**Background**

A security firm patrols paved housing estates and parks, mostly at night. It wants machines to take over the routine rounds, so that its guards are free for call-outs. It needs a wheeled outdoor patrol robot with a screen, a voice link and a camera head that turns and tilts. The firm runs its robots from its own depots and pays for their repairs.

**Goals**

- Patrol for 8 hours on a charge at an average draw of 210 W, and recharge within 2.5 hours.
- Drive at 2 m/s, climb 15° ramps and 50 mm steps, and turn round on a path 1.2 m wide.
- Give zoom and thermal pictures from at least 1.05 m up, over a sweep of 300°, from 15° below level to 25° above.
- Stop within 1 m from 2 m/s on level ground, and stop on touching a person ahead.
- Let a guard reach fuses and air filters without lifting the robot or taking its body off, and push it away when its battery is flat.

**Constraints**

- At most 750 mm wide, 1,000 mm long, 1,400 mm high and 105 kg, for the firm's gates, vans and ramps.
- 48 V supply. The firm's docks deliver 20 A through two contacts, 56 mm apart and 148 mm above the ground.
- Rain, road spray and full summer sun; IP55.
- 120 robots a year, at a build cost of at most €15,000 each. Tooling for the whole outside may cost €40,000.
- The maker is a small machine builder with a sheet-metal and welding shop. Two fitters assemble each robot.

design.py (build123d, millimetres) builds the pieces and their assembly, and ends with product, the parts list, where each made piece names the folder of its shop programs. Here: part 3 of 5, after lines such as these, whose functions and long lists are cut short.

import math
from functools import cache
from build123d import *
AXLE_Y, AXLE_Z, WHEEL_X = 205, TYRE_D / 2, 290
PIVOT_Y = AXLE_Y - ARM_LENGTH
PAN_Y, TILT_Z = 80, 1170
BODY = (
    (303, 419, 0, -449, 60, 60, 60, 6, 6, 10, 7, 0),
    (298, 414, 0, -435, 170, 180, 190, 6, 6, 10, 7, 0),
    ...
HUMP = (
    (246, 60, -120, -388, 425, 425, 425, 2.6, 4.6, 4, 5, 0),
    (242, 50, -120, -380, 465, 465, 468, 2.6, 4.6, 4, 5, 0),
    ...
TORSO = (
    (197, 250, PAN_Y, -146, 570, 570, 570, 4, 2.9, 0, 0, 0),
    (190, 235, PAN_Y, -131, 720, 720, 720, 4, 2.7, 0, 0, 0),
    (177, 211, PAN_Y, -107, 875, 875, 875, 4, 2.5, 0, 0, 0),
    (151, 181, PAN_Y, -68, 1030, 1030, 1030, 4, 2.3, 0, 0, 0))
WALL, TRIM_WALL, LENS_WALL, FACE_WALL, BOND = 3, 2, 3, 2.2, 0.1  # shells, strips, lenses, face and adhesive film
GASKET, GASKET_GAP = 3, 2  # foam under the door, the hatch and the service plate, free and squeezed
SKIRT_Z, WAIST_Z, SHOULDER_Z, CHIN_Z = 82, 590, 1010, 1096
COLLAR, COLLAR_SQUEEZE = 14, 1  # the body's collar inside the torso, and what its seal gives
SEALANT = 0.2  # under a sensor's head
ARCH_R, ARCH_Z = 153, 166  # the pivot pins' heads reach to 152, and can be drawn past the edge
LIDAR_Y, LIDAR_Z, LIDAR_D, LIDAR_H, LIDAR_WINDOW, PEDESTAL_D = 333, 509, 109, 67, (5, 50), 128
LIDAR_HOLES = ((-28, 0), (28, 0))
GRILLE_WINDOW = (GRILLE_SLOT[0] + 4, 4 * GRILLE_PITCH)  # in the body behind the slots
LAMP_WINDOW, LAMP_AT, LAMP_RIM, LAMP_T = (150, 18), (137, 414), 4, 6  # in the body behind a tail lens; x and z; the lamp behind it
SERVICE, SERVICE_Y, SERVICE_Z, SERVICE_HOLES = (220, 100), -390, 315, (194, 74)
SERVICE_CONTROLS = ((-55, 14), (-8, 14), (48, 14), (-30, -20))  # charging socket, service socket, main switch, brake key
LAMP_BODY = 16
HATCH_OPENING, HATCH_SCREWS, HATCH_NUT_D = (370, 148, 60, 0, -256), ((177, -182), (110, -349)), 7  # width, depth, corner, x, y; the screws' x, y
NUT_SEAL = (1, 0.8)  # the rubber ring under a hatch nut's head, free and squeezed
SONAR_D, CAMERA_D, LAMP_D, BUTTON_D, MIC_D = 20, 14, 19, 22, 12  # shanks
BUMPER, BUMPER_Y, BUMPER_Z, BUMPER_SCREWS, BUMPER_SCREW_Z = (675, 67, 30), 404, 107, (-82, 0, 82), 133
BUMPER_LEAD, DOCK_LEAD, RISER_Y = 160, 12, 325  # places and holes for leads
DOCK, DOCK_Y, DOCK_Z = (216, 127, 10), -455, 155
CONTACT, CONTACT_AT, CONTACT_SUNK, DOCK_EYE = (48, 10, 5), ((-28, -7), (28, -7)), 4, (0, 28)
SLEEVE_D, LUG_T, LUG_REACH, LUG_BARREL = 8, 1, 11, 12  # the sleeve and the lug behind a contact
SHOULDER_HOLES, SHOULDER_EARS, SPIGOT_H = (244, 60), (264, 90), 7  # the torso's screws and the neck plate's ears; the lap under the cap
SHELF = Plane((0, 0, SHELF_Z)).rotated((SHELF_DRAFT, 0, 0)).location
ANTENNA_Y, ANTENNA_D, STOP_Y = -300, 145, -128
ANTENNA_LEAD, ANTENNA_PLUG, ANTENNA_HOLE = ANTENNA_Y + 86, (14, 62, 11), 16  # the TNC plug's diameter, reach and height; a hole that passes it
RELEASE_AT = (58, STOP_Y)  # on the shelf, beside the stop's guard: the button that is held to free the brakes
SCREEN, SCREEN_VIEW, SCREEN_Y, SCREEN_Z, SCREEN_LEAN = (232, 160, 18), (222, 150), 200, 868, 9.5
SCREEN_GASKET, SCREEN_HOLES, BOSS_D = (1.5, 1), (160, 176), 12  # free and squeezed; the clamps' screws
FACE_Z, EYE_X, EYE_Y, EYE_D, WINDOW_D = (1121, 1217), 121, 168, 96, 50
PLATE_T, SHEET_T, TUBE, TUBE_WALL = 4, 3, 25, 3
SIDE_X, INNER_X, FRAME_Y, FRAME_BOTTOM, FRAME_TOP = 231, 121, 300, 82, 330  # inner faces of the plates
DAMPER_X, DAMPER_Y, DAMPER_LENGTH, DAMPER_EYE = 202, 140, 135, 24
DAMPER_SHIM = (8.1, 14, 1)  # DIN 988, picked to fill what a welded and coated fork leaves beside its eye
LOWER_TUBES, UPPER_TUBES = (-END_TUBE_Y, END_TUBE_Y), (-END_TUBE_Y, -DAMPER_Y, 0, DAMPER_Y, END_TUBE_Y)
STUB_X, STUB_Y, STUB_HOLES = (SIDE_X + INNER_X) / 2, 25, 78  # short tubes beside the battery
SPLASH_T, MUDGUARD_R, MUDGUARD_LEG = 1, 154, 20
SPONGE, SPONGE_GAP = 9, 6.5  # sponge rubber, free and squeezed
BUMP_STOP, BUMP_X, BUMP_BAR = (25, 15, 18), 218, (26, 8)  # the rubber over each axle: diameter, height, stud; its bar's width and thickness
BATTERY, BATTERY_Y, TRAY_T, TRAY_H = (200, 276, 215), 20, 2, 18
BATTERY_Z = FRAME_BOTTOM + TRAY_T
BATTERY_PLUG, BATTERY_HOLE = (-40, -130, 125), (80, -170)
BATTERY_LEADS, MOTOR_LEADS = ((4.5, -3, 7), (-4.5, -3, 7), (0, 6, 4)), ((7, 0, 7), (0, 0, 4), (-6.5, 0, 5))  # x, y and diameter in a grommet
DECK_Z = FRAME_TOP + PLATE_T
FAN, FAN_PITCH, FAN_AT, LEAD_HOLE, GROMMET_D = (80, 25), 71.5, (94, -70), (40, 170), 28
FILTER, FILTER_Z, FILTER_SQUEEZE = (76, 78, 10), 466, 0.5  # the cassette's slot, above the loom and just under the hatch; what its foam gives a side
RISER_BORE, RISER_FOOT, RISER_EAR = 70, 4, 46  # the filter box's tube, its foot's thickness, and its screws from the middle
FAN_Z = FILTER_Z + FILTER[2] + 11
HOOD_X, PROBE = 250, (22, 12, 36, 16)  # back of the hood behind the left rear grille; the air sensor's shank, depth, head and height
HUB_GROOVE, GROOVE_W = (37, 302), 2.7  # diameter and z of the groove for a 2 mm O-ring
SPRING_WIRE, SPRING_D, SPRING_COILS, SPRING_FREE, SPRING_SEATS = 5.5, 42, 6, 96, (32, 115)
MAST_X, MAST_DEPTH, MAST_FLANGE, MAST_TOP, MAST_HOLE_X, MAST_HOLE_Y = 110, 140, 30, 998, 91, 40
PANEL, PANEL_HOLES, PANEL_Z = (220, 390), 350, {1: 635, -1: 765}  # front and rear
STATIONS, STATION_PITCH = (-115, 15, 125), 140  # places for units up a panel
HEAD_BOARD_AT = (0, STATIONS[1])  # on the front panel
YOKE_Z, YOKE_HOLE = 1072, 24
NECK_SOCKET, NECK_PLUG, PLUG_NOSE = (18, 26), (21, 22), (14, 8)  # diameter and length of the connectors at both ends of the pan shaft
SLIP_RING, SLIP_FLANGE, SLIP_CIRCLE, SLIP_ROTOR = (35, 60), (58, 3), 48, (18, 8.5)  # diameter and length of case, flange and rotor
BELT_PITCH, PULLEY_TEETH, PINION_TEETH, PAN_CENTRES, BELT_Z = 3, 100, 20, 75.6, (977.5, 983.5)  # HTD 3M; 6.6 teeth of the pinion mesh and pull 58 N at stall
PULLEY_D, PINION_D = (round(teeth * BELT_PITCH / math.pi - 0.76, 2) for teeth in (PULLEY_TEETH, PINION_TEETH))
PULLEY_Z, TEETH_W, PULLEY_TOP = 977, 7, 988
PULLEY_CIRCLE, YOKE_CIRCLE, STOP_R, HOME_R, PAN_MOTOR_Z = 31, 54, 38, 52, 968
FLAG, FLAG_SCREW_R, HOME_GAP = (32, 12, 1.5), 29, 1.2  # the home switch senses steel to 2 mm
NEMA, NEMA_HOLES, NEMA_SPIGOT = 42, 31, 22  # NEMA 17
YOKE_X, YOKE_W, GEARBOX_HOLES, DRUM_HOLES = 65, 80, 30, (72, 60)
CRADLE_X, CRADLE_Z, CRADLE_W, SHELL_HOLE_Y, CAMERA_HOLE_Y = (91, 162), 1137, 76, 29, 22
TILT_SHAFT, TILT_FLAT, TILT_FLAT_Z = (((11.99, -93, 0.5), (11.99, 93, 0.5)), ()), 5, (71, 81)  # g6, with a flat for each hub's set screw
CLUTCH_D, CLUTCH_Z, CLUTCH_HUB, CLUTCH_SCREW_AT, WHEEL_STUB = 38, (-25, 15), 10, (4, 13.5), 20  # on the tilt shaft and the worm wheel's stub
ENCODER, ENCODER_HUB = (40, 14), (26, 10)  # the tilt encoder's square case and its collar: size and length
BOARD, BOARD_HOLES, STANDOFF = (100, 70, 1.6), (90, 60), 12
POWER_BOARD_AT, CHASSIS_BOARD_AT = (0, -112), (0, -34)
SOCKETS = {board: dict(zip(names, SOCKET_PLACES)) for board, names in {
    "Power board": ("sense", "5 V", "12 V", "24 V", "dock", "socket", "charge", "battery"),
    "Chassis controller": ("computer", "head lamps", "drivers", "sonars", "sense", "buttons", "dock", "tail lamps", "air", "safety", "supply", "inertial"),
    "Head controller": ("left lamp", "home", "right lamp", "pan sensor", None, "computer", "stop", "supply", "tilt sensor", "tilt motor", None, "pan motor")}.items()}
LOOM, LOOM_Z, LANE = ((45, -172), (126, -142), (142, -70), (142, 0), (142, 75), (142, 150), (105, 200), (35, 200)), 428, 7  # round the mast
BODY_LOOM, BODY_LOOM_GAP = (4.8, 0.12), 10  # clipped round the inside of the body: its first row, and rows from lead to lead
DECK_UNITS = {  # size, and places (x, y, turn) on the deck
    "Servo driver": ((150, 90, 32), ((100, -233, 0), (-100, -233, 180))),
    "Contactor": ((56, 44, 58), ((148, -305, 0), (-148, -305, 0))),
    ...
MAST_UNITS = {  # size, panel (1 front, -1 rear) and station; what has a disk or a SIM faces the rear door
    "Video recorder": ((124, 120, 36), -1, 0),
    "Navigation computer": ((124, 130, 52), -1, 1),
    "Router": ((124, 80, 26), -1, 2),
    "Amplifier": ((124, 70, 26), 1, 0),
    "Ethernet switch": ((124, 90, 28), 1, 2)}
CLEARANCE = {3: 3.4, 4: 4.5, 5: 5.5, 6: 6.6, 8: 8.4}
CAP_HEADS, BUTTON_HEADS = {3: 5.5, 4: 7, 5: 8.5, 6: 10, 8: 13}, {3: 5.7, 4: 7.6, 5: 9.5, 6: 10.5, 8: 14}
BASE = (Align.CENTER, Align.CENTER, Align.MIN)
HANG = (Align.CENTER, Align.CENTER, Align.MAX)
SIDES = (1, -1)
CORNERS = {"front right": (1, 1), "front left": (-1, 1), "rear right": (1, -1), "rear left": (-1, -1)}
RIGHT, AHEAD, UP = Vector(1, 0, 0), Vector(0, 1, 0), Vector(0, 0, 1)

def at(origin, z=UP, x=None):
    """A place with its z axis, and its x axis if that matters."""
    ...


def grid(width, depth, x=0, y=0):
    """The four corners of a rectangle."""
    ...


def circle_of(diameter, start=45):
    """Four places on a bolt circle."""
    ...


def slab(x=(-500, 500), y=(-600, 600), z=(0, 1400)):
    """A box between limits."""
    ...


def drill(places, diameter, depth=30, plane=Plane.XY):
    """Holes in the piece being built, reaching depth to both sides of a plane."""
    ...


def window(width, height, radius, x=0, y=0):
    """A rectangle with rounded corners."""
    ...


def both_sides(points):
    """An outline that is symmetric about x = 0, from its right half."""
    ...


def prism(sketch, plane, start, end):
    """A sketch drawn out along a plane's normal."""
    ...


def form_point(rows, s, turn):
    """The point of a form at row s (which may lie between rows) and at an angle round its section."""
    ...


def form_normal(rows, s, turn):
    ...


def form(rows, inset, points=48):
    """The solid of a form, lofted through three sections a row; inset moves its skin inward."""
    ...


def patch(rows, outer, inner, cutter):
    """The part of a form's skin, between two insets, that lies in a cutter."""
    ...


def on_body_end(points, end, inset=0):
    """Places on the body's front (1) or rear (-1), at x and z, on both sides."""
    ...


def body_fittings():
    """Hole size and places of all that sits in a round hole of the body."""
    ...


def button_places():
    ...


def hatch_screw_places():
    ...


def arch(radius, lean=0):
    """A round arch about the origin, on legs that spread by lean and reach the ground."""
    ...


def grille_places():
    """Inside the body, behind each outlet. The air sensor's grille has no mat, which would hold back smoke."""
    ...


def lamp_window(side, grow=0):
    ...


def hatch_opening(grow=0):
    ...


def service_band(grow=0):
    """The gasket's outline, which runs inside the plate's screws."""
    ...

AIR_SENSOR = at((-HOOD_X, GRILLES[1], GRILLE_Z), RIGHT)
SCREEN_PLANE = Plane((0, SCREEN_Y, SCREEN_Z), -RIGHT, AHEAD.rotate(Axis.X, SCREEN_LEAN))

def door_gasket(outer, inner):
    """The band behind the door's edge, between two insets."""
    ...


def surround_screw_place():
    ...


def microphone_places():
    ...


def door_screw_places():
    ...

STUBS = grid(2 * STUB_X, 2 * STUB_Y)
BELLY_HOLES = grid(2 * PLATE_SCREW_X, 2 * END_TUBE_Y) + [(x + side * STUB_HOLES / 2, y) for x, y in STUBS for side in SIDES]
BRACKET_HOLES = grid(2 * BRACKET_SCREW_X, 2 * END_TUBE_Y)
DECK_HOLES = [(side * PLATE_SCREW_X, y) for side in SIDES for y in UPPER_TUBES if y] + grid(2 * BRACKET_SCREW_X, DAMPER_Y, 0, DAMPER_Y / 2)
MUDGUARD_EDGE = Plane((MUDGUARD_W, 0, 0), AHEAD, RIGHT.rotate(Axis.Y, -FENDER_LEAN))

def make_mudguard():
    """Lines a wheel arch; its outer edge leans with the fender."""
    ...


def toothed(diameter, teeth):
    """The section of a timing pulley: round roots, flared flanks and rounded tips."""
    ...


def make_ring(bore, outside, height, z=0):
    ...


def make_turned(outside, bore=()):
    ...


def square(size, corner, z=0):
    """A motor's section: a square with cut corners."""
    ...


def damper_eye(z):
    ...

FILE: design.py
def make_damper_body():
    """About the lower eye, z up."""
    seat = SPRING_SEATS[1]
    with BuildPart() as body:
        add(make_turned(((22, 52, 1), (22, seat - 5), (30, seat - 5), (30, seat), (SPRING_D, seat), (SPRING_D, seat + 4), (14, seat + 4), (14, DAMPER_LENGTH - 5))))
        add(damper_eye(DAMPER_LENGTH))
        add(make_turned(((8.1, 51), (8.1, 54), (17.1, 54), (17.1, 92))), mode=Mode.SUBTRACT)
        drill([(0, DAMPER_LENGTH)], 8.1, plane=Plane.YZ)
    return body.part


def make_damper_rod():
    seat = SPRING_SEATS[0]
    with BuildPart() as rod:
        add(make_turned(((14, 5), (14, seat - 8), (30, seat - 8), (30, seat + 2), (8, seat + 2), (8, 69), (17, 69), (17, 77))))
        add(damper_eye(0))
        drill([(0, 0)], 8.1, plane=Plane.YZ)
    return rod.part


def make_bump_stop():
    diameter, height, stud = BUMP_STOP
    return make_turned(((diameter, -height, 2), (diameter, 0), (6, 0), (6, stud, 0.6)))


def make_battery():
    with BuildPart() as battery:
        extrude(window(*BATTERY[:2], 8), BATTERY[2])
        chamfer(battery.faces().filter_by(Axis.Z).edges(), 3)
        with Locations(at(Vector(BATTERY_PLUG) - Vector(0, BATTERY_Y, BATTERY_Z), AHEAD)):
            Box(36, 26, 14, align=BASE)
    return battery.part


def make_pad(width, depth, thickness):
    with BuildPart() as pad:
        Box(width, depth, thickness, align=HANG)
    return pad.part


def make_o_ring(groove):
    """A 2 mm O-ring, stretched into its groove."""
    with BuildPart() as ring, Locations((0, 0, groove[1] + GROOVE_W / 2)):
        Torus(groove[0] / 2 + 0.8, 1)
    return ring.part


def make_arch_seal():
    """Sits on a mudguard's edge and is squeezed by the fender."""
    with BuildPart() as seal:
        with BuildSketch(MUDGUARD_EDGE.offset(-5)):
            add(arch(MUDGUARD_R + 8))
            add(arch(MUDGUARD_R - 3), mode=Mode.SUBTRACT)
        extrude(amount=5 + SPONGE)
        split(bisect_by=Plane.XY.offset(-MUDGUARD_LEG))
        add(make_mudguard(), mode=Mode.SUBTRACT)
    return seal.part


def make_door_seal():
    """Lies in the groove of jambs, sill and shoulder ring; the door's face squeezes it by a third."""
    with BuildPart() as seal:
        add(door_gasket(WALL + GASKET_GAP - GASKET, WALL + GASKET_GAP))
    return seal.part


def make_hatch_seal():
    with BuildPart() as seal:
        add(patch(HUMP, WALL + GASKET_GAP - GASKET, WALL + GASKET_GAP, prism(hatch_opening(9), Plane.XY, 480, 560)))
        add(prism(hatch_opening(1), Plane.XY, 470, 570), mode=Mode.SUBTRACT)
    return seal.part


def make_cap_seal():
    with BuildPart() as seal:
        add(patch(TORSO, WALL + GASKET_GAP - GASKET, WALL + GASKET_GAP + 0.2, slab(z=(SHOULDER_Z + 0.5, SHOULDER_Z + SPIGOT_H - 0.5))))
    return seal.part


def make_screen_gasket():
    with BuildPart() as gasket:
        extrude(window(*SCREEN[:2], 4), -SCREEN_GASKET[0])
        extrude(window(*SCREEN_VIEW, 5), -SCREEN_GASKET[0], mode=Mode.SUBTRACT)
    return gasket.part


def make_service_gasket():
    with BuildPart() as gasket:
        extrude(service_band(), GASKET)
    return gasket.part


def make_tail_lamp(side):
    """A pliable light strip, stuck over its window from inside."""
    with BuildPart() as lamp:
        add(patch(BODY, WALL + BOND, WALL + LAMP_T, prism(lamp_window(side, LAMP_RIM), Plane.XZ, 300, 440)))
    return lamp.part


def make_collar_seal():
    """Tape that swells to fill the gap of 1.5 to 2.8 between the body's collar and the torso."""
    with BuildPart() as seal:
        add(form(TORSO, WALL - COLLAR_SQUEEZE) & slab(z=(WAIST_Z + 5, WAIST_Z + COLLAR - 1)))
        add(form(BODY, 0), mode=Mode.SUBTRACT)
    return seal.part


def make_unit(size, fins=False):
    """A cased electric unit with two ears, and a row of sockets on top."""
    width, depth, height = size
    with BuildPart() as unit:
        extrude(window(width, depth, 3), height)
        extrude(window(width + 30, min(depth - 8, 40), 4), 2)
        if fins:
            with Locations((0, 0, height)), GridLocations(8, 0, int(width / 8) - 1, 1):
                Box(4, depth, 10, mode=Mode.SUBTRACT)
        Box(width - 10, 14, height + 6, align=BASE)
        drill([(side * (width / 2 + 8), 0) for side in SIDES], CLEARANCE[4])
    return unit.part


def make_speaker():
    width, depth, height = size = DECK_UNITS["Speaker"][0]
    with BuildPart() as speaker:
        add(make_unit(size))
        with Locations(at((width / 2, 0, height - depth / 2), -RIGHT)):
            Cone(depth / 2 - 4, 7, 9, align=BASE, mode=Mode.SUBTRACT)
    return speaker.part


def make_grommet(leads):
    """A closed grommet, pierced for its leads."""
    lip = GROMMET_D + 5
    with BuildPart() as grommet:
        add(make_turned(((lip, -2, 0.8), (lip, 0), (GROMMET_D, 0), (GROMMET_D, PLATE_T), (lip, PLATE_T), (lip, PLATE_T + 2, 0.8))))
        for x, y, d in leads:
            drill([(x, y)], d)
    return grommet.part


def make_grille_filter():
    """Pushed from inside into the body's window, which is smaller."""
    with BuildPart() as mat:
        extrude(Pos(Z=WALL - 1) * window(GRILLE_WINDOW[0] + 2, GRILLE_WINDOW[1] + 2, 7), 8, dir=-UP)
    return mat.part


def make_hatch_nut():
    """Closed at its inner end. Its head squeezes a rubber ring on the body, and keeps the hatch from crushing the seal."""
    seat, top = NUT_SEAL[1], GASKET_GAP - BOND
    return make_turned(((HATCH_NUT_D, -15, 0.5), (HATCH_NUT_D, seat), (11, seat), (11, top, 0.6)), ((0, -15), (0, -13.5), (4, -13.5), (4, -4), (5, -4), (5, top)))


def make_antenna_grommet():
    neck, lip = ANTENNA_HOLE + 0.6, ANTENNA_HOLE + 4
    return make_turned(((neck, -5, 0.8), (neck, 0), (lip, 0), (lip, 1)), ((4, -5), (4, 1, 0.6)))


def make_intake_filter():
    """A mat in a foam frame, which seals and holds it in its slot; it is pulled out by its tab, through the hatch."""
    width, depth, thickness = FILTER
    with BuildPart() as cassette:
        with Locations((0, (depth - FAN[0]) / 2, thickness / 2)):
            Box(width + 2 * FILTER_SQUEEZE, depth, thickness + 2 * FILTER_SQUEEZE)
        drill([Pos(Z=z) for z in (0, thickness)], RISER_BORE, 1)
        with Locations((0, -FAN[0] / 2, thickness / 2)):
            Box(30, 40, 3)
    return cassette.part

def make_fan():
    size, height = FAN
    with BuildPart() as fan:
        extrude(window(size, size, 4), height)
        drill([(0, 0)], size - 4)
        Cylinder(16, height, align=BASE)
        with Locations((0, 0, height / 2)), PolarLocations(26.5, 7):
            Box(23.5, 20, 1.5, rotation=(40, 0, 0))
        add([make_ring(d, d + 3, 1.5, height - 1.5) for d in (44, 60)])  # finger guard
        with Locations((0, 0, height)), PolarLocations(0, 2, angular_range=180):
            Box(size, 2, 1.5, align=HANG)
        drill(grid(FAN_PITCH, FAN_PITCH), CLEARANCE[4])
    return fan.part


def d_shape(diameter, flat, z):
    """The section of a shaft with one flat."""
    with BuildSketch(Plane.XY.offset(z)) as sketch:
        Circle(diameter / 2)
        with Locations((flat, 0)):
            Rectangle(diameter, diameter, align=(Align.MIN, Align.CENTER), mode=Mode.SUBTRACT)
    return sketch.sketch


def make_stepper(spigot=True):
    """NEMA 17, face at z = 0, with the angle sensor's cap behind it."""
    with BuildPart() as stepper:
        extrude(square(NEMA, 4), -48)
        extrude(square(NEMA - 2, 6, -48), -12)
        if spigot:
            Cylinder(NEMA_SPIGOT / 2, 2, align=BASE)
            drill(grid(NEMA_HOLES, NEMA_HOLES), 3, 6)
        add(make_turned(((5.1, -52), (5.1, -40.1), (23, -40.1), (23, -7.9), (5.1, -7.9), (5.1, 3))), mode=Mode.SUBTRACT)
    return stepper.part


def make_pan_rotor():
    with BuildPart() as rotor:
        add(make_turned(((5, -50), (5, -40), (22, -40), (22, -8), (5, -8), (5, 6.5))))
        extrude(d_shape(5, 2, 6.5), 17.5)
    return rotor.part


def make_pinion():
    low, high = (z - PAN_MOTOR_Z for z in BELT_Z)
    with BuildPart() as pinion:
        add(prism(toothed(PINION_D, PINION_TEETH), Plane.XY, low - 0.5, high + 0.5))
        add([make_ring(0, 23, 2.5, z) for z in (low - 3, high + 0.5)])
        extrude(d_shape(5.03, 2.01, 0), 30, mode=Mode.SUBTRACT)
    return pinion.part


def make_belt():  # its teeth are left out
    lean = math.asin((PULLEY_D - PINION_D) / 2 / PAN_CENTRES)
    with BuildPart() as belt:
        with BuildSketch(Plane.XY.offset(BELT_Z[0])):
            for back, mode in ((1.2, Mode.ADD), (0, Mode.SUBTRACT)):
                big, small = PULLEY_D / 2 + back, PINION_D / 2 + back
                a, b = ([(x + r * math.sin(lean), way * r * math.cos(lean)) for way in SIDES] for x, r in ((0, big), (PAN_CENTRES, small)))
                with BuildLine():
                    ThreePointArc(a[0], (-big, 0), a[1])
                    Line(a[1], b[1])
                    ThreePointArc(b[1], (PAN_CENTRES + small, 0), b[0])
                    Line(b[0], a[0])
                make_face(mode=mode)
        extrude(amount=BELT_Z[1] - BELT_Z[0])
    return belt.part


def make_slip_ring():
    """Its flange's face is at z = 0."""
    (case, length), (flange, thickness) = SLIP_RING, SLIP_FLANGE
    with BuildPart() as stator:
        add(make_turned(((case, -length, 1), (case, -thickness), (flange, -thickness), (flange, 0))))
        drill([(0, 0)], SLIP_ROTOR[0] + 0.2, length - 5)
        drill(circle_of(SLIP_CIRCLE), CLEARANCE[4], 5)
    return stator.part


def make_slip_rotor():
    """It ends in a keyed plug, by which the socket in the pulley turns it."""
    (diameter, length), (nose, reach) = SLIP_ROTOR, PLUG_NOSE
    with BuildPart() as rotor:
        add(make_turned(((diameter, 5.2 - SLIP_RING[1]), (diameter, length, 0.5))))
        extrude(d_shape(nose - 0.05, nose / 2 - 1, length), reach)
        chamfer(rotor.edges().group_by(Axis.Z)[-1], 0.5)
    return rotor.part


def make_neck_socket():
    """Its mouth is at z = 0."""
    (diameter, length), (nose, reach) = NECK_SOCKET, PLUG_NOSE
    with BuildPart() as connector:
        add(make_turned(((diameter, -length, 0.5), (diameter, 0, 0.5))))
        extrude(d_shape(nose, nose / 2 - 1, 0), -reach, mode=Mode.SUBTRACT)
    return connector.part


def make_neck_plug():
    """Ends the head's six leads; its push-pull latch is left out"""
    nose, reach = PLUG_NOSE
    with BuildPart() as connector:
        add(make_turned(((NECK_PLUG[0], 0, 0.5), (*NECK_PLUG, 1))))
        extrude(d_shape(nose, nose / 2 - 1, 0), 0.5 - reach)
        chamfer(connector.edges().group_by(Axis.Z)[0], 0.5)
    return connector.part


WORM_AT = (39, -22, -28)  # the tilt motor's face, about the tilt axis


def make_tilt_gearbox():
    x, y, z = WORM_AT
    face = YOKE_X - PLATE_T
    with BuildPart() as case:
        extrude(Plane.YZ.offset(face) * window(68, -2 * z, 3, -10), -44)
        drill([(0, 0)], 20.1, YOKE_X, Plane.YZ)
        drill([(0, 0)], 33, 6.1, Plane.YZ.offset(x))
        drill([(x, y)], 13, 48, Plane.XY.offset(z))
        drill(grid(GEARBOX_HOLES, GEARBOX_HOLES), 4, 9, Plane.YZ.offset(face))
    return case.part


def make_tilt_worm():
    return make_turned(((5, -50), (5, -40), (22, -40), (22, -8), (5, -8), (5, 14), (12, 14), (12, 42)))


def make_tilt_wheel():
    """The worm wheel's hollow shaft is free of the tilt shaft; the clutch joins them."""
    x, start = WORM_AT[0], CLUTCH_Z[1] - CLUTCH_HUB
    return make_turned(((WHEEL_STUB, start, 0.5), (WHEEL_STUB, x - 6), (31.6, x - 6), (31.6, x + 6), (WHEEL_STUB, x + 6), (WHEEL_STUB, x + 21)),
                       ((12.5, start), (12.5, x + 21)))


CLUTCH_SCREWS = [at((*CLUTCH_SCREW_AT, z + way * CLUTCH_HUB / 2), RIGHT) for z, way in zip(CLUTCH_Z, SIDES)]


def make_tilt_clutch():
    """A slit clamp hub at each end; its balls and springs are left out"""
    (low, high), hub = CLUTCH_Z, CLUTCH_HUB
    with BuildPart() as clutch:
        add(make_turned(((CLUTCH_D, low, 0.5), (CLUTCH_D, high, 0.5)),
                        ((12, low, 0.3), (12, low + hub), (14, low + hub), (14, high - hub), (WHEEL_STUB, high - hub), (WHEEL_STUB, high, 0.3))))
        for z, way, screw in zip(CLUTCH_Z, SIDES, CLUTCH_SCREWS):
            add([slab((-0.5, 0.5), (0, 30), (z, z + way * hub)), slab(y=(0, 30), z=(z + way * hub, z + way * (hub + 1)))], mode=Mode.SUBTRACT)
            drill([screw * Pos(Z=10)], CAP_HEADS[3] + 0.5, 10)
            drill([screw], CLEARANCE[3], CLUTCH_SCREW_AT[0])
            drill([screw], 3, 20)
    return clutch.part


def make_tilt_encoder():
    """Its face on the yoke's cheek is at z = 0."""
    size, length = ENCODER
    with BuildPart() as case:
        extrude(window(size, size, 4), -length)
        drill([(0, 0)], WHEEL_STUB + 0.1)
        drill(grid(GEARBOX_HOLES, GEARBOX_HOLES), 4, 10)
    return case.part


ENCODER_SCREW = at((TILT_FLAT + 9, 0, -ENCODER[1] - 0.5 - ENCODER_HUB[1] / 2), RIGHT)


def make_encoder_hub():
    (collar, length), shoulder = ENCODER_HUB, -ENCODER[1] - 0.5
    with BuildPart() as hub:
        add(make_turned(((collar, shoulder - length, 0.5), (collar, shoulder), (WHEEL_STUB, shoulder), (WHEEL_STUB, -1)), ((12, shoulder - length, 0.5), (12, -1))))
        drill([ENCODER_SCREW], 5, 12)
    return hub.part


def make_head_camera():
    """About its optical axis, which is y."""
    floor = CRADLE_Z + SHEET_T - TILT_Z
    with BuildPart() as camera:
        extrude(Plane.XZ * window(48, -2 * floor, 4), 55, both=True)
        with Locations(at((0, 55, 0), AHEAD)):
            Cylinder(21, EYE_Y - PAN_Y - 60, align=BASE)
        drill([(0, end * CAMERA_HOLE_Y) for end in SIDES], 4, 9, Plane.XY.offset(floor))
    return camera.part


def make_fitting(shank, depth, head, height, dish=0):
    """A round sensor or button that goes into a panel from outside; its head lies on z = 0."""
    with BuildPart() as fitting:
        add(make_turned(((shank, -depth, 1), (shank, 0), (head, 0), (head, height, height / 2))))
        if dish:
            drill([(0, 0)], dish, height / 3, Plane.XY.offset(height))
    return fitting.part


def make_lamp():
    return make_turned(((LAMP_BODY, -20, 1), (LAMP_BODY, -1.5, 0.3)))


def make_lamp_grommet():
    """A rubber sleeve that is squeezed between a lamp and its hole, with a lip inside the body."""
    outer, bore, lip = LAMP_D + 0.3, LAMP_BODY - 0.3, -WALL - 0.4
    return make_turned(((LAMP_D + 4, -9), (LAMP_D + 4, lip), (outer, lip), (outer, -0.4)), ((bore, -9), (bore, -0.4)))


def make_main_switch():
    with BuildPart() as switch:
        add(make_fitting(22, 45, 36, 8))
        extrude(window(10, 34, 4), 20)
    return switch.part


def make_brake_key():
    with BuildPart() as switch:
        add(make_fitting(22, 30, 28, 3))
        with Locations((0, 0, 3)):
            Box(2, 9, 4, mode=Mode.SUBTRACT)
    return switch.part


def make_stop_button():
    return make_turned(((22, -30, 1), (22, 0), (30, 0), (30, 14, 2), (20, 14), (20, 28), (40, 30), (40, 41, 4)))


def make_antenna():
    r = ANTENNA_D / 2
    with BuildPart() as antenna:
        with BuildSketch(Plane.XZ):
            with BuildLine():
                Polyline((0, 53), (0, 27), (r - 2, 27), (r, 29), (r, 32))
                TangentArc((0, 53), (r, 32), tangent=(1, 0))
            make_face()
        revolve(axis=Axis.Z)
    return antenna.part


def make_antenna_base():
    """With the lead's plug on its TNC socket, which looks forward from the foot."""
    d, reach, z = ANTENNA_PLUG
    with BuildPart() as base:
        add(make_turned(((44, 2), (62, 14), (ANTENNA_D - 14, 22), (ANTENNA_D - 6, 27)), ((15.88, 2), (15.88, 18), (0, 18))))  # 5/8-11 UNC
        add(Solid.make_cylinder(d / 2, reach - 15, Plane((0, 15, z), z_dir=AHEAD)))
    return base.part


def make_lidar():
    low, high = LIDAR_WINDOW
    with BuildPart() as lidar:
        add(make_turned(((LIDAR_D - 18, 0), (LIDAR_D, low - 1), (LIDAR_D, low), (LIDAR_D - 8, low), (LIDAR_D - 8, high), (LIDAR_D, high), (LIDAR_D, LIDAR_H - BOND, 2))))
        drill(LIDAR_HOLES, 5, 12)
    return lidar.part


def make_screen():
    with BuildPart() as screen:
        extrude(window(*SCREEN[:2], 4), -SCREEN[2])
        add(make_screen_glass(), mode=Mode.SUBTRACT)
    return screen.part


def make_screen_glass():
    with BuildPart() as glass:
        Box(SCREEN_VIEW[0] - 18, SCREEN_VIEW[1] - 20, 2, align=HANG)
    return glass.part


def make_bumper_edge():
    length, depth, height = BUMPER
    with BuildPart() as edge:
        Box(length, height, depth, align=BASE)
        fillet(edge.edges().filter_by(Axis.Y).group_by(Axis.Z)[-1], 20)
        fillet([e for e in edge.edges() if e.center().Z > 1 and abs(e.center().Y) > 1], 10)
    return edge.part


# ================================================================ places and names
AXLES = [at((0, end * AXLE_Y, AXLE_Z), RIGHT * side, UP) for side, end in CORNERS.values()]
PIVOTS = [at((0, end * PIVOT_Y, AXLE_Z), RIGHT * side, AHEAD * end) for side, end in CORNERS.values()]
DAMPERS = [Pos(side * DAMPER_X, end * DAMPER_Y, AXLE_Z) for side, end in CORNERS.values()]
LOWER_EYES, UPPER_EYES = ([at((0, end * DAMPER_Y, z), RIGHT * side, AHEAD * side) for side, end in CORNERS.values()] for z in (AXLE_Z, AXLE_Z + DAMPER_LENGTH))
INNER_CHEEK_X = DAMPER_X - DAMPER_EYE / 2 - DAMPER_SHIM[2]
HERE, FLIP = Pos(0, 0, 0), Rot(180, 0, 0)
PAN, TILT = Pos(0, PAN_Y, 0), Pos(0, PAN_Y, TILT_Z)
TILT_ENDS = [at(TILT.position, RIGHT * side, UP) for side in SIDES]
PAN_MOTOR, TILT_MOTOR = Pos(PAN_CENTRES, PAN_Y, PAN_MOTOR_Z), TILT * Pos(*WORM_AT)
HOME_SWITCH = PAN * Pos(0, HOME_R, PULLEY_TOP + FLAG[2] + HOME_GAP)
DOCK_FACE = at((0, DOCK_Y, DOCK_Z), -AHEAD)
SERVICE_FACE = at((0, SERVICE_Y - PLATE_T, SERVICE_Z), -AHEAD)
BUMPER_FACE = at((0, BUMPER_Y, 0), AHEAD, -RIGHT)
PANEL_FACES = {end: at((0, PAN_Y + end * (MAST_DEPTH / 2 + SHEET_T), PANEL_Z[end]), AHEAD * end, RIGHT * -end) for end in SIDES}
BOARD_SEATS = {"Power board": Pos(*POWER_BOARD_AT, FRAME_TOP + STANDOFF), "Chassis controller": Pos(*CHASSIS_BOARD_AT, FRAME_TOP + STANDOFF),
               "Head controller": PANEL_FACES[1] * Pos(*HEAD_BOARD_AT, STANDOFF - SHEET_T)}
ARCHES = [Pos(side * (SIDE_X + PLATE_T), end * AXLE_Y, ARCH_Z) * Rot(0, 0, 90 - 90 * side) for side in SIDES for end in SIDES]
RIVET_NUTS = [(*hole, FRAME_BOTTOM) for hole in BELLY_HOLES + BRACKET_HOLES] + [(*hole, FRAME_TOP) for hole in DECK_HOLES]
BLOCKS, TAIL_BLOCKS = ("Right fixing block", "Left fixing block"), ("Right tail block", "Left tail block")
JAMBS = ("Right door jamb", "Left door jamb")
SLIP_SEAT = PAN * Pos(Z=PAN_MOTOR_Z)
NECK_SOCKETS = [PAN * Pos(Z=PULLEY_Z) * FLIP, PAN * Pos(Z=YOKE_Z + PLATE_T)]
ENCODER_SEAT = TILT_ENDS[1] * Pos(Z=YOKE_X - PLATE_T)
COUNT = {}


def on(frames, z=0, points=((0, 0),), turn=HERE):
    """Places at points of each frame's plane, z along its axis."""
    return [frame * Pos(x, y, z) * turn for frame in (frames if isinstance(frames, list) else [frames]) for x, y in points]


def unit_places(name):
    if name in MAST_UNITS:
        _, end, station = MAST_UNITS[name]
        return [PANEL_FACES[end] * Pos(0, STATIONS[station])]
    return [Pos(x, y, DECK_Z) * Rot(0, 0, turn) for x, y, turn in DECK_UNITS[name][1]]


def unit_size(name):
    return {**DECK_UNITS, **MAST_UNITS}[name][0]


def unit_screws(units):
    return [p for name in units for p in on(unit_places(name), 2, [(side * (unit_size(name)[0] / 2 + 8), 0) for side in SIDES])]


def copies(name, piece, places=HERE):
    places = places if isinstance(places, list) else [places]
    COUNT[name] = len(places)
    return [place * piece for place in places]


def units(name, fins=False):
    return copies(name, make_unit(unit_size(name), fins), unit_places(name))


def every(*names):
    return [f"{name}-{k + 1}" for name in names for k in range(COUNT[name])]


def share(k, *names, among=4):
    """The copies that belong to the k-th corner, or to the k-th of another number of equal shares."""
    return [copy for name in names for copy in every(name)[k * COUNT[name] // among:(k + 1) * COUNT[name] // among]]


def joined(name, to, how):
    """Joins the copies of one piece, in equal shares, to the copies of another."""
    return [[copy, host, how] for k, host in enumerate(every(to)) for copy in share(k, name, among=COUNT[to])]


def tube_at(x, y, z):
    """The frame's tube at a place on its top or bottom."""
    if abs(y) == STUB_Y:
        return f"Stub tube-{STUBS.index((math.copysign(STUB_X, x), y)) + 1}"
    return f"Cross tube-{(LOWER_TUBES.index(y) if z == FRAME_BOTTOM else len(LOWER_TUBES) + UPPER_TUBES.index(y)) + 1}"


def made(name, material, finish, *threads, **more):
    return {name: {"folder": name.lower().replace(" ", "_"), "material": material, "finish": finish, **({"threads": sum(threads, [])} if threads else {}), **more}}


def bought(name, what, grams, finish, *threads, **more):
    return {name: {"bought": what, "grams": grams, "finish": finish, **({"threads": sum(threads, [])} if threads else {}), **more}}


def thread(d, pitch, start, end, points=((0, 0),), male=False, frame=HERE):
    return [{"male": male, "d": d, "pitch": pitch, "from": (frame * Pos(x, y, start)).position, "to": (frame * Pos(x, y, end)).position} for x, y in points]


# ================================================================ order of assembly
def put(names, way=None, travel=40, **more):
    return {"put": names, **({"from": Vector(way), "travel": travel} if way is not None else {}), **more}


def group(name, steps, way, travel):
    return [{"group": name, "steps": steps}, put(["@" + name], way, travel)]


def each(name, places, way=1, travel=30):
    """One step for each copy, along its own axis."""
    return [put([copy], place.z_axis.direction * way, travel) for copy, place in zip(every(name), places)]


def corner_steps(k, out):
    """A corner is built on the bench, raised into the frame and pinned."""
    def one(*names):
        return share(k, *names)
    rings = list(zip(one("Wheel bearing"), one("Wheel bearing inner ring")))
    bench = [
        put(one("Arm tube")), put(one("Inner cheek"), out, 60), put(one("Outer cheek"), out),
        put(one("Pivot bush")[:1], -out), put(one("Pivot bush")[1:], out),
        *group(f"axle {k + 1}", [
            put(one("Bearing housing")), put(list(rings[0]), -out), put(one("Bearing spacer"), out, 60), put(list(rings[1]), out),
            put(one("Axle"), -out, 130),  # pressed in with the outboard inner ring on the anvil
            put(one("Seal race"), out, 70), put(one("Axle seal"), out, 70), put(one("Hub key"), UP, 10)], out, 30),
        put(one("Reducer case", "Reducer sun", "Reducer output"), -out), put(one("Housing screw"), out, 60),
        put(one("Motor stator", "Motor rotor", "Motor brake", "Motor encoder"), -out), put(one("Motor screw"), -out, 130),
        put(one("Wheel hub"), out, 60), put(one("Hub O-ring"), out), put(one("Hub washer"), out), put(one("Hub nut"), out),
        *group(f"damper {k + 1}", [put(one("Damper body", "Damper rod")), put(one("Spring"), -UP, 130), put(one("Spring seat"), -UP, 50)], UP, 60),
        put(one("Lower damper shim"), -UP, 35), put(one("Lower damper bolt"), out, 55), put(one("Lower damper nut"), -out, 15)]
    return [*group(f"corner {k + 1}", bench, -UP, 220),
            put(one("Pivot pin"), out, 140), put(one("Pivot washer"), -out, 25), put(one("Pivot nut"), -out, 25), put(one("Upper damper shim"), AHEAD, 25),
            put(one("Upper damper bolt"), out, 70), put(one("Upper damper nut"), -out, 20), put(one("Buffer"), -UP, 40), put(one("Buffer screw"), out, 20)]


def body_steps():
    """Lamps, sensors and trim go into the body, and are wired to its connector's plug, before it is lowered over the mast."""
    places = {name: found for name, (_, found) in body_fittings().items()}
    return [
        put(every("Body shell")), put(every("Collar seal", "Hatch seal"), in_place="wound"), *each("Grille filter", grille_places(), -1),
        *each("Hatch nut seal", hatch_screw_places(), travel=10), *each("Hatch nut", hatch_screw_places(), travel=20),
        # A fixture with the deck's holes sets the blocks while they are bonded.
        *(step for k, (side, block, tail) in enumerate(zip(SIDES, BLOCKS, TAIL_BLOCKS)) for step in (
            *group(f"block {k + 1}", [put(every(block)), put(every("Block insert")[2 * k:2 * k + 2], -UP, 15)], RIGHT * -side, 60),
            *group(f"tail block {k + 1}", [put(every(tail)), put([every("Block insert")[4 + k]], -UP, 15)], AHEAD, 60))),
        *group("air sensor", [put(every("Sensor hood")), put(every("Air sensor"), RIGHT)], RIGHT, 60), put(every("Right tail lamp", "Left tail lamp"), AHEAD),
        *group("stand", [put(every("Lidar stand")), put(every("Stand nut"), UP, 10)], -UP, 450),
        put(every("Lidar", "Lidar window"), UP, 120), put(every("Lidar screw"), path=[UP * -150, AHEAD * 40, UP * -300]), put(every("Lidar cap"), UP, 60),
        *each("Lamp grommet", places["head lamps"], -1, 12), *each("Head lamp", places["head lamps"]),
        put(every("Right flank strip"), RIGHT), put(every("Left flank strip"), -RIGHT), put(every("Front band"), AHEAD),
        put(every("Right tail lens", "Left tail lens"), -AHEAD, 60),
        *group("service tray", [put(every("Service tray")), put(every("Service insert", "Service gasket"), -AHEAD, 60)], -AHEAD, 70),
        *each("Band screw", places["band screws"]), *each("Band nut", places["band screws"], -1, 15),
        *each("Sonar", places["sonars"] + places["flank sonars"]), *each("End camera", places["end cameras"]), *each("Side camera", places["side cameras"])]


def torso_steps():
    facing, screws = SCREEN_PLANE.z_dir, door_screw_places()
    return [
        put(every("Torso shell")), put(every("Shoulder ring"), -UP, 440), put(every("Door sill"), AHEAD, 30),
        *(step for k, jamb in enumerate(JAMBS) for step in group(
            f"jamb {k + 1}", [put(every(jamb)), *each("Door insert", screws, travel=12)[3 * k:3 * k + 3]], AHEAD, 30)),
        put(every("Door seal", "Cap seal"), in_place="wound"),
        *group("screen", [put(every("Screen surround")), put(every("Screen insert", "Screen gasket"), -facing), put(every("Screen", "Screen glass"), -facing),
                          put(every("Screen clamp"), -facing), put(every("Screen screw"), -facing)], facing, 60),
        *each("Surround screw", [surround_screw_place()]), *each("Surround nut", [surround_screw_place()], -1, 12), *each("Microphone", microphone_places())]


def mast_steps():
    rings = list(zip(every("Pan bearing"), every("Pan bearing inner ring")))
    steps = []
    for k, side in enumerate(SIDES):
        nuts = share(k, "Mast side nut", among=2)
        steps += group(f"upright {k + 1}", [put([f"Mast upright-{k + 1}"]), put(share(k, "Mast top nut", among=2), -UP, 10),
                                            put(nuts[:2], -AHEAD, 10), put(nuts[2:], AHEAD, 10)], UP, 100)
    return [
        *steps, *(put(share(k, name, among=2), path=[UP * 20, RIGHT * -side * 50, UP * 700]) for name in ("Foot bar", "Mast screw") for k, side in enumerate(SIDES)),
        *group("pan bearing", [
            put(every("Neck plate")), put(every("Pan stop"), -UP, 10), put(every("Pan housing"), UP), put(every("Pan housing screw"), UP),
            put(every("Home switch"), UP), put(every("Home switch nut"), UP), put(every("Neck seal"), UP),
            put(list(rings[0]), -UP), put(every("Pan spacer"), UP, 60), put(list(rings[1]), UP), put(every("Bearing cover"), UP),
            *group("pan shaft", [put(every("Pan shaft")), put(every("V-ring"), -UP, 60)], UP, 60),
            *group("pulley", [put(every("Pan pulley")), put(every("Rotor sleeve"), -UP, 20), *(put(every(name), UP, 25) for name in ("Stop peg", "Home flag", "Flag screw"))], -UP, 30),
            put(every("Pulley screw"), -UP), put(["Neck socket-1"], UP, 100), put(every("Socket sleeve"), UP, 20), put(["Neck socket-2"], UP)], UP, 60),
        put(every("Neck screw"), UP, 60),
        # The endless belt goes on the bare pulley from below. The pinion rises into its loop and moves out; only then is the slip ring plugged in.
        put(every("Pan belt"), path=[UP * -60, RIGHT * -15, AHEAD * -150]),
        {"group": "pan motor", "steps": [
            put(every("Motor bracket")), put(every("Slip ring nut"), UP, 10), put(every("Pan motor", "Pan rotor"), -UP, 60),
            put(every("Pan motor screw"), UP), put(every("Pan pinion"), UP)]},
        put(["@pan motor"], path=[RIGHT * -7, UP * -60, RIGHT * -MAST_FLANGE, AHEAD * -150]),
        put(every("Motor bracket screw"), RIGHT, 20), put(every("Motor bracket nut"), -RIGHT, 80),
        put(every("Slip ring", "Slip rotor"), path=[UP * -40, AHEAD * -150]), put(every("Slip ring screw"), -UP, 70),
        *group("front panel", [put(["Mast panel-1"]), put(every("Panel standoff") + every("Mast unit nut")[6:], -AHEAD, 20)], AHEAD, 20),
        *group("rear panel", [put(["Mast panel-2"]), put(every("Mast unit nut")[:6], AHEAD, 20)], -AHEAD, 20),
        put(every("Panel screw")[:4], AHEAD), put(every("Panel screw")[4:], -AHEAD),
        *(step for k, (name, (_, end, _)) in enumerate(MAST_UNITS.items()) for step in (
            put(every(name), AHEAD * end), put(share(k, "Mast unit screw", among=len(MAST_UNITS)), AHEAD * end))),
        put(every("Head controller"), AHEAD), put(every("Board screw")[8:], AHEAD)]


def head_steps():
    """Drum, yoke, tilt drive and cameras are one unit, held by four screws and one plug; the shell and the ears close it."""
    bench = [
        *group("yoke", [put(every("Yoke")), *(step for k, side in enumerate(SIDES) for step in (
            put([f"Tilt buffer screw-{k + 1}"], RIGHT * -side, 20), put([f"Tilt buffer-{k + 1}"], RIGHT * side, 20)))], UP, 90),
        put(every("Drum screw"), UP, 140), put(every("Tilt gearbox", "Tilt motor", "Tilt worm", "Tilt wheel"), UP, 130),
        put(every("Gearbox screw"), RIGHT), put(["Tilt bearing-1", "Tilt bearing inner ring-1"], RIGHT),
        put(["Tilt bearing-2", "Tilt bearing inner ring-2"], -RIGHT), put(every("Tilt clutch"), -RIGHT, 15),
        put(every("Tilt encoder", "Encoder hub"), UP, 60), put(every("Encoder screw"), -RIGHT),
        put(every("Tilt shaft"), RIGHT, 170), put(every("Clutch screw", "Encoder set screw"), UP)]
    ears = []
    for k, (side, camera) in enumerate(zip(SIDES, ("Thermal camera", "Zoom camera"))):
        def one(name):
            return share(k, name, among=2)
        out = RIGHT * side
        bench += [*group(f"cradle {k + 1}", [
            put(one("Cradle")), put(one("Cradle nut") + one("Lead bush"), -out, 10), put(one("Tilt hub"), -out), put(one("Tilt stop"), -out), put(one("Cradle screw"), out, 85),
            put(every(camera), UP, 70), put(one("Chin plate"), -UP), put(one("Camera screw"), -UP)], out, 40), put(one("Hub set screw"), UP, 20)]
        ears += [put(one("Head screw"), out), *group(f"ear {k + 1}", [put(one("Lamp carrier")), put(one("Alarm lamp"), out), put(one("Ear"), out)], out, 30),
                 put(one("Ear screw"), -UP, 65)]
    return [*group("head unit", [put(every("Neck drum")), *bench], UP, 40), put(every("Yoke screw"), UP, 140),
            put(every("Neck plug"), path=[UP * 15, AHEAD * 40, UP * 120]),
            *group("head shell", [put(every("Head shell")), put(every("Face panel"), AHEAD, 110), put(["Ear base-1"], RIGHT), put(["Ear base-2"], -RIGHT),
                                  put(every("Germanium window", "Glass window"), AHEAD, 50), put(every("Eye bezel"), AHEAD, 50)], UP, 120), *ears]


def order():
    above = SHELF.z_axis.direction
    return [
        put(["Inner plate-1"]), put(every("Cross tube")[:2], -UP), put(every("Cross tube")[2:], UP), put(["Inner plate-2"], -RIGHT, 120),
        put(every("Stub tube"), -UP), put(every("Damper lug", "Bump bar", "Jack pad"), -UP, 20), put(["Side plate-1"], RIGHT), put(["Side plate-2"], -RIGHT),
        *(put(share(k, name, among=2), axis * way) for name, axis in (("Bulkhead", AHEAD), ("Mudguard", RIGHT)) for k, way in enumerate(SIDES)),
        *(put([nut for nut, p in zip(every("Rivet nut"), RIVET_NUTS) if p[2] == z], way, 20) for z, way in ((FRAME_BOTTOM, -UP), (FRAME_TOP, UP))),
        put(every("Battery pad", "Bump stop"), -UP, 20), *(put(share(k, "Arch seal", among=2), RIGHT * side, 20) for k, side in enumerate(SIDES)),
        *(step for k, (side, _) in enumerate(CORNERS.values()) for step in corner_steps(k, RIGHT * side)),
        *group("deck", [put(every("Deck plate")), put(every("Deck nut", "Deck standoff", "Grommet", "Battery grommet"), -UP, 20)], UP, 40), put(every("Deck screw"), UP),
        put(every(*DECK_UNITS, "Power board", "Chassis controller"), UP), put(every("Deck unit screw") + every("Board screw")[:8], UP),
        *mast_steps(),
        *(step for k in range(2) for step in group(f"filter box {k + 1}", [put([f"Filter box-{k + 1}"]), put(share(k, "Fan insert", among=2), UP, 15)], UP, 60)),
        put(every("Filter box screw"), UP, 160), *(put(every(name), UP, 60) for name in ("Fan", "Air duct")), put(every("Fan screw"), UP, 160),
        *group("body", body_steps(), UP, 1000), put(every("Block washer"), -UP, 20), put(every("Block screw", "Stand screw"), -UP, 20),
        # The body's plug and the service plate's leads are connected through the open hatch.
        *group("service plate", [put(every("Service plate")), put(every("Charging socket", "Service socket", "Main switch", "Brake key"), -AHEAD, 50),
                                 put(every("Panel nut")[:4], AHEAD, 50)], -AHEAD, 90), put(every("Service screw"), -AHEAD),
        *group("torso", torso_steps(), UP, 480), put(every("Torso washer"), UP), put(every("Torso screw"), UP),
        put(every("Cap post"), UP), put(every("Torso cap"), UP, 70), put(every("Cap screw"), UP, 60),
        *group("door", [
            put(every("Rear door")), put(every("Antenna grommet", "Stop button", "Release button"), above), put(every("Stop guard"), above, 50),
            *group("antenna", [put(every("Antenna", "Antenna base")), put(every("Antenna stud"), -above, 20)], above, 40),
            put(["Antenna nut-1"], path=[above * -19, AHEAD * 60, UP * -30, AHEAD * 260]),
            put(every("Panel nut")[4:], path=[above * -45, AHEAD * 150])], -AHEAD, 80),
        *each("Door screw", door_screw_places()),
        put(every("Intake filter"), path=[AHEAD * -165, UP * 120]),
        *group("hatch", [put(every("Rear hatch")), *each("Deck button", button_places()), *each("Button nut", button_places(), -1)], (UP - AHEAD).normalized(), 90),
        *each("Hatch screw", hatch_screw_places()),
        *head_steps(),
        put(every("Front baffle", "Rear baffle", "Side baffle"), -UP, 140),
        *group("battery", [put(every("Belly plate")), put(every("Battery tray"), UP), put(every("Battery"), UP)], -UP, 240), put(every("Belly screw"), -UP),
        *group("bumper", [put(every("Bumper rail")), put(every("Bumper stay", "Nose bracket"), -AHEAD), put(every("Bumper screw"), AHEAD),
                          put(every("Bumper nut"), -AHEAD, 15), put(every("Bumper edge"), AHEAD)], -UP, 100),
        put(every("Tail bracket"), -UP, 150), put(every("Bracket screw"), -UP),
        *group("charging plate", [put(every("Charging plate")), put(every("Charging contact", "Dock sensor"), -AHEAD),
                                  *(put(every(name), AHEAD) for name in ("Contact sleeve", "Contact lug", "Contact washer", "Contact screw"))], -AHEAD, 40),
        put(every("Charging plate screw"), -AHEAD),
        *(put(share(k, *names), RIGHT * side, 90) for k, (side, _) in enumerate(CORNERS.values()) for names in (("Rim", "Tyre"), ("Wheel bolt",), ("Hub cap",)))]


# ================================================================ harness
def stretch(body, d, points):
    """A cable's points on one body: straight runs, with bends of four diameters' radius or more."""
    points = [Vector(p) for p in points]
    runs = [b - a for a, b in zip(points, points[1:])]
    ways = [run.normalized() for run in runs]
    room = [run.length * (0.49 if 0 < k < len(runs) - 1 else 0.97) for k, run in enumerate(runs)]
    through = [[body, points[0], ways[0]]]
    for k, (a, b) in enumerate(zip(ways, ways[1:])):
        tangent = min(4 * d * max(1, math.tan(math.radians(a.get_angle(b)) / 2)), room[k], room[k + 1])
        through += [[body, points[k + 1] - a * tangent, a], [body, points[k + 1] + b * tangent, b]]
    return [*through, [body, points[-1], ways[-1]]]


def cable(d, colour, *stretches):
    """A cable that is tied along a stretch (body, points) of each body, and hangs slack between them."""
    return {"d": d, "finish": colour + " rubber", "through": [point for body, points in stretches for point in stretch(body, d, points)]}


def lead(d, colour, start, end, *between):
    """A cable on the frame; start and end run outward from its two terminals."""
    return cable(d, colour, ("frame", [*start, *between, *end[::-1]]))


def is_clear(a, b, d):
    """Whether a straight run misses the filter boxes and the mast."""
    return all(math.hypot(abs(p.X) - FAN_AT[0], p.Y - FAN_AT[1]) > (FAN[0] + d) / 2 and max(abs(p.X) - MAST_X, abs(p.Y - PAN_Y) - MAST_DEPTH / 2) > d
               for p in (a + (b - a) * k / 16 for k in range(17)))


def along_ring(ring, d, start, end):
    """The way from one terminal to a ring of ties, along it, and out to the other: short spurs, and no bend past a right angle."""
    a, b = Vector(start[-1]), Vector(end[-1])
    entries = [[k for k in sorted(range(len(ring)), key=lambda k: (ring[k] - p).length)[:5] if (ring[k] - p).length > 7 * d and is_clear(p, ring[k], d)] for p in (a, b)]
    runs = [[*map(Vector, start), *(ring[(first + turn * k) % len(ring)] for k in range(turn * (last - first) % len(ring) + 1)), *map(Vector, end[::-1])]
            for first in entries[0] for last in entries[1] for turn in SIDES]
    def cost(run):
        legs = [q - p for p, q in zip(run, run[1:])]
        return sum(u.get_angle(v) > 92 for u, v in zip(legs, legs[1:])), sum(leg.length for leg in (*legs, legs[len(start) - 1], legs[-len(end)]))
    return min(runs, key=cost)


def along_loom(lane, d, start, end):
    """A lead rises from its terminals to its lane of the loom round the mast."""
    level, spread = LOOM_Z + LANE * (lane % 5), 1 + 0.05 * (lane // 5 % 4)
    ring = [Vector(x * spread, y * spread, level) for x, y in both_sides(LOOM)]
    return along_ring(ring, d, *([*tail, (Vector(tail[-1]).X, Vector(tail[-1]).Y, level)] for tail in (start, end)))


def along_body(lane, d, start, end):
    row, turns = BODY_LOOM[0] + BODY_LOOM[1] * lane, [k * math.pi / 12 for k in range(24)]
    return along_ring([form_point(BODY, row, turn) - form_normal(BODY, row, turn) * BODY_LOOM_GAP for turn in turns], d, start, end)


def port(name, x=0, copy=0, out=None):
    """The way out of a unit's terminal; on the mast it leads clear of the units below."""
    place = unit_places(name)[copy]
    middle = (place * Pos(0, 0, unit_size(name)[2] + 6)).position
    if name in DECK_UNITS:
        return [middle + place.x_axis.direction * x]
    end = MAST_UNITS[name][1]
    return [middle + RIGHT * x, Vector(x, PAN_Y + end * (out or {1: 136, -1: 153}[end]), middle.Z)]


def relay(terminal):
    terminals = ("stop button", "brake key", "contactor 1", "contactor 2", "driver 1", "driver 2", "computer", "chassis", "head", "bumper", "supply")
    return port("Safety relay", 7 * (terminals.index(terminal) - 5))


def socket(board, name, x=0, out=0):
    """The way out of a socket on a board."""
    place = BOARD_SEATS[board] * Pos(*SOCKETS[board][name], BOARD[2])
    return [(place * Pos(x, 0, z)).position for z in ((0, out) if out else (0,))]


def behind(place, y=0, depth=20, out=18):
    """The way out of the back of a fitting."""
    return [(place * Pos(0, y, -z)).position for z in (depth, depth + out)]


def battery_lead(x, y):
    """From the battery's plug up through the deck, with slack to lower the battery until its plug is in reach."""
    (plug_x, plug_y, plug_z), (hole_x, hole_y) = BATTERY_PLUG, BATTERY_HOLE
    bend_y, bend_z = plug_y - 29 + y, plug_z + 100 - x
    return [(plug_x + x, plug_y, plug_z + y), (plug_x + x, bend_y, plug_z + y), (plug_x + x, bend_y, bend_z), (hole_x + x, hole_y + y, bend_z), (hole_x + x, hole_y + y, DECK_Z + 20)]


def chain(places):
    """Short leads from each fitting to the next."""
    return [lead(4, "grey", behind(a, 3), behind(b, -3)) for a, b in zip(places, places[1:])]


def body_leads():
    """From what sits in the body to its connector, and where each lead goes on from there."""
    fitted = {name: places for name, (_, places) in body_fittings().items()}
    sides, ends = ([behind(place, out=out) for place in on(fitted[name], SEALANT)] for name, out in (("side cameras", 24), ("end cameras", 17)))
    chassis, recorder = "Chassis controller", "Video recorder"
    return [
        (4, "grey", behind(fitted["flank sonars"][1], -3), socket(chassis, "sonars")),
        (4, "grey", [*behind(fitted["head lamps"][3], -3, out=30), (-145, 345, 350)], socket(chassis, "head lamps")),
        (4, "grey", behind(on_body_end([LAMP_AT], -1)[1], depth=WALL + LAMP_T), socket(chassis, "tail lamps")),
        (4, "black", [*ends[0], ends[0][1] + UP * 45], port(recorder, 10)), (4, "black", ends[1], port(recorder, -35)),
        *((4, "black", [*tail, tail[1] + UP * 140], port(recorder, x)) for tail, x in zip(sides, (-5, -20))),
        (5, "blue", [(0, LIDAR_Y, LIDAR_Z), (0, LIDAR_Y, 415)], port("Ethernet switch", -44)),
        (3, "grey", behind(AIR_SENSOR * FLIP, depth=PROBE[3]), socket(chassis, "air"))]


def body_cables():
    fitted = {name: places for name, (_, places) in body_fittings().items()}
    sonars, flanks = fitted["sonars"], fitted["flank sonars"]
    return [
        *(cable(d, colour, ("frame", along_body(k, d, start, [*(pin := port("Body connector", -5 - 4.2 * k)), pin[0] + UP * 50])))
          for k, (d, colour, start, _) in enumerate(body_leads())),
        *chain(flanks[1::-1]), lead(4, "grey", behind(flanks[0], 3), behind(sonars[2], -3), (232, 250, 390), (215, 335, 350)), *chain([sonars[k] for k in (2, 0, 1, 3)]),
        lead(4, "grey", behind(sonars[3], 3), behind(flanks[2], -3), (-215, 335, 350), (-232, 250, 390)), *chain(flanks[2:]),
        lead(4, "grey", behind(flanks[3], 3), behind(sonars[7], -3), (-238, -70, 366), (-232, -280, 366)), *chain([sonars[k] for k in (7, 5, 4, 6)]),
        *chain([fitted["head lamps"][k] for k in (3, 1, 0, 2)]), *chain([button_places()[k] for k in (2, 0, 1)]),
        lead(4, "grey", *(behind(place, depth=WALL + LAMP_T, out=24) for place in on_body_end([(LAMP_AT[0] - 70, LAMP_AT[1])], -1)))]

def loom_cables():
    plus, minus, data = (battery_lead(x, y) for x, y, _ in BATTERY_LEADS)
    charging, service, switch, key = on(SERVICE_FACE, 0, SERVICE_CONTROLS)
    contacts = [behind(place, -LUG_REACH, LUG_BARREL, -DOCK_Y - RISER_Y - LUG_BARREL) for place in on(DOCK_FACE, 0, CONTACT_AT)]
    power, chassis, driver = "Power board", "Chassis controller", "Servo driver"
    leads = [
        # 48 V
        (7, "red", plus, port("Main fuse", -14)), (7, "red", port("Main fuse", 10), behind(switch * Pos(5, 0), depth=45, out=30)),
        (7, "red", behind(switch * Pos(-5, 0), depth=45, out=30), port("Contactor", -19)), (7, "black", minus, port("Earth bar", -18)),
        (7, "red", port("Contactor", 15), port("Contactor", -19, 1)),
        *((7, "red", port("Contactor", 12 + 7 * k, 1), port(driver, 8, k)) for k in range(2)),
        *((3, "red", port("Contactor", x, 1), port("Precharge resistor", 1.5 * x)) for x in (-12, 7)),
        *((7, "black", port("Earth bar", -6 + 12 * k), port(driver, -8, k)) for k in range(2)), (5, "red", port(driver, -32), port("Brake chopper")),
        (7, "red", port("Contactor", -11), socket(power, "battery", 3.6)), (7, "black", port("Earth bar", 18), socket(power, "battery", -3.6)),
        *((5, "red", socket(power, rail), port("Converter " + rail, -25)) for rail in ("24 V", "12 V", "5 V")),
        # charge
        (5, "black", contacts[0], socket(power, "dock", -3.6)), (5, "red", contacts[1], socket(power, "dock", 3.6)),
        (7, "orange", behind(charging, depth=25, out=40), socket(power, "socket")), (7, "red", socket(power, "charge", 3.6), port("Main fuse", 18)),
        # 24 V, 12 V and 5 V
        (5, "blue", port("Converter 24 V", -10), socket("Head controller", "supply", out=40)), (4, "blue", port("Converter 24 V", 0), relay("supply")),
        *((4, "blue", port("Converter 24 V", 18 + 5 * side), [(side * FAN_AT[0], FAN_AT[1] + FAN[0] / 2 + out, FAN_Z + FAN[1] / 2) for out in (0, 18)]) for side in SIDES),
        (7, "yellow", port("Converter 12 V", 20), port("Fuse block", 26)),
        *((4, "yellow", port("Fuse block", -26 + 8 * k), port(name, 50 - 8 * k)) for k, name in enumerate(MAST_UNITS)),
        (4, "yellow", port("Fuse block", 14), socket(chassis, "supply")),
        (3, "yellow", port("Converter 5 V", 10), port("Inertial unit", 0)), (3, "yellow", port("Converter 5 V", 20), port("Body connector")),
        # stop circuit
        *((4, "orange", relay(f"contactor {k + 1}"), port("Contactor", 0, k)) for k in range(2)),
        *((4, "orange", relay(f"driver {k + 1}"), port(driver, 32, k)) for k in range(2)),
        (3, "orange", relay("chassis"), socket(chassis, "safety")), (4, "orange", relay("head"), socket("Head controller", "stop", out=40)),
        (4, "orange", relay("stop button"), [*behind(SHELF, STOP_Y, 30, 24), (-30, -92, 948)]), (4, "orange", relay("brake key"), behind(key, 6, 30, 20)),
        (4, "orange", relay("bumper"), [(-BUMPER_LEAD, y, z) for y, z in ((BUMPER_Y, BUMPER_Z), (RISER_Y, BUMPER_Z), (RISER_Y, 350), (275, 380))]),
        # CAN, and what hangs on the chassis controller
        (4, "green", port("Navigation computer", -8), socket(chassis, "computer")), (4, "green", socket(chassis, "drivers"), port(driver, 20)),
        (4, "green", port(driver, -20), port(driver, -20, 1)),
        (4, "green", port(driver, 20, 1), data),
        (3, "grey", port("Inertial unit", 10), socket(chassis, "inertial")),
        (4, "grey", behind(button_places()[2], -3), socket(chassis, "buttons")),
        (4, "grey", behind(DOCK_FACE * Pos(*DOCK_EYE, DOCK[2]), depth=9, out=DOCK[2] - DOCK_Y - RISER_Y - 9), socket(chassis, "dock")),
        # body, sound, network and antenna
        *((d, colour, port("Body connector", 5 + 4.2 * k), end) for k, (d, colour, _, end) in enumerate(body_leads())),
        *((3, "white", port("Speaker", 0, k), port("Amplifier", side * 43, out=124)) for k, side in enumerate(SIDES)),
        (5, "blue", behind(service, depth=25, out=36), port("Ethernet switch", 2)),
        (4, "black", [*((SHELF * Pos(0, y, z)).position for y, z in ((ANTENNA_Y + ANTENNA_PLUG[1], ANTENNA_PLUG[2]), (ANTENNA_LEAD, ANTENNA_PLUG[2]), (ANTENNA_LEAD, -65))),
                      (-20, -100, 936)], port("Inertial unit", -10)),
        # brake release and speed limit
        (4, "blue", port("Converter 24 V", 6), port("Release battery", 15)), (4, "blue", port("Release battery", -15), behind(key * Pos(5, 0), -3, 30, 20)),
        (4, "blue", behind(key * Pos(-5, 0), -3, 30, 20), port("Brake terminal")), (3, "orange", relay("computer"), port("Navigation computer", -28)),
        (4, "blue", port("Release battery", 0), [*behind(SHELF * Pos(*RELEASE_AT), out=34), (30, -92, 948)])]
    return [*(cable(d, colour, ("frame", along_loom(lane, d, start, end))) for lane, (d, colour, start, end) in enumerate(leads)),
            lead(3, "grey", socket(power, "sense", out=30), socket(chassis, "sense", out=30))]


def drive_cables():
    """Each motor's power, brake and encoder leads hang in a loop between the arm and the deck."""
    cables = []
    for corner, (side, end) in CORNERS.items():
        for (offset, _, d), (colour, x, top, terminal) in zip(MOTOR_LEADS, (("orange", 83, 38, 58), ("blue", 58, 29, None), ("green", 32, 36, 67))):
            hole = LEAD_HOLE[0] + offset
            on_arm = [(x, AXLE_Y, AXLE_Z + top), (x, AXLE_Y, 206), (x, AXLE_Y + 28, 206)]
            on_frame = [(hole, AXLE_Y + 28, 296), (hole, LEAD_HOLE[1], 296), (hole, LEAD_HOLE[1], DECK_Z + 20)]
            on_arm, on_frame = ([Vector(side * x, end * y, z) for x, y, z in points] for points in (on_arm, on_frame))
            goal = port("Servo driver", end * terminal, SIDES.index(side)) if terminal else port("Brake terminal", 15 * end + 5 * side)
            if terminal and end < 0:
                on_frame += [Vector(p.X, p.Y, 404) for p in (on_frame[-1], goal[0])] + goal
            else:
                on_frame = along_loom(len(cables), d, on_frame, goal)
            cables.append(cable(d, colour, (f"{corner} arm", on_arm), ("frame", on_frame)))
    return cables
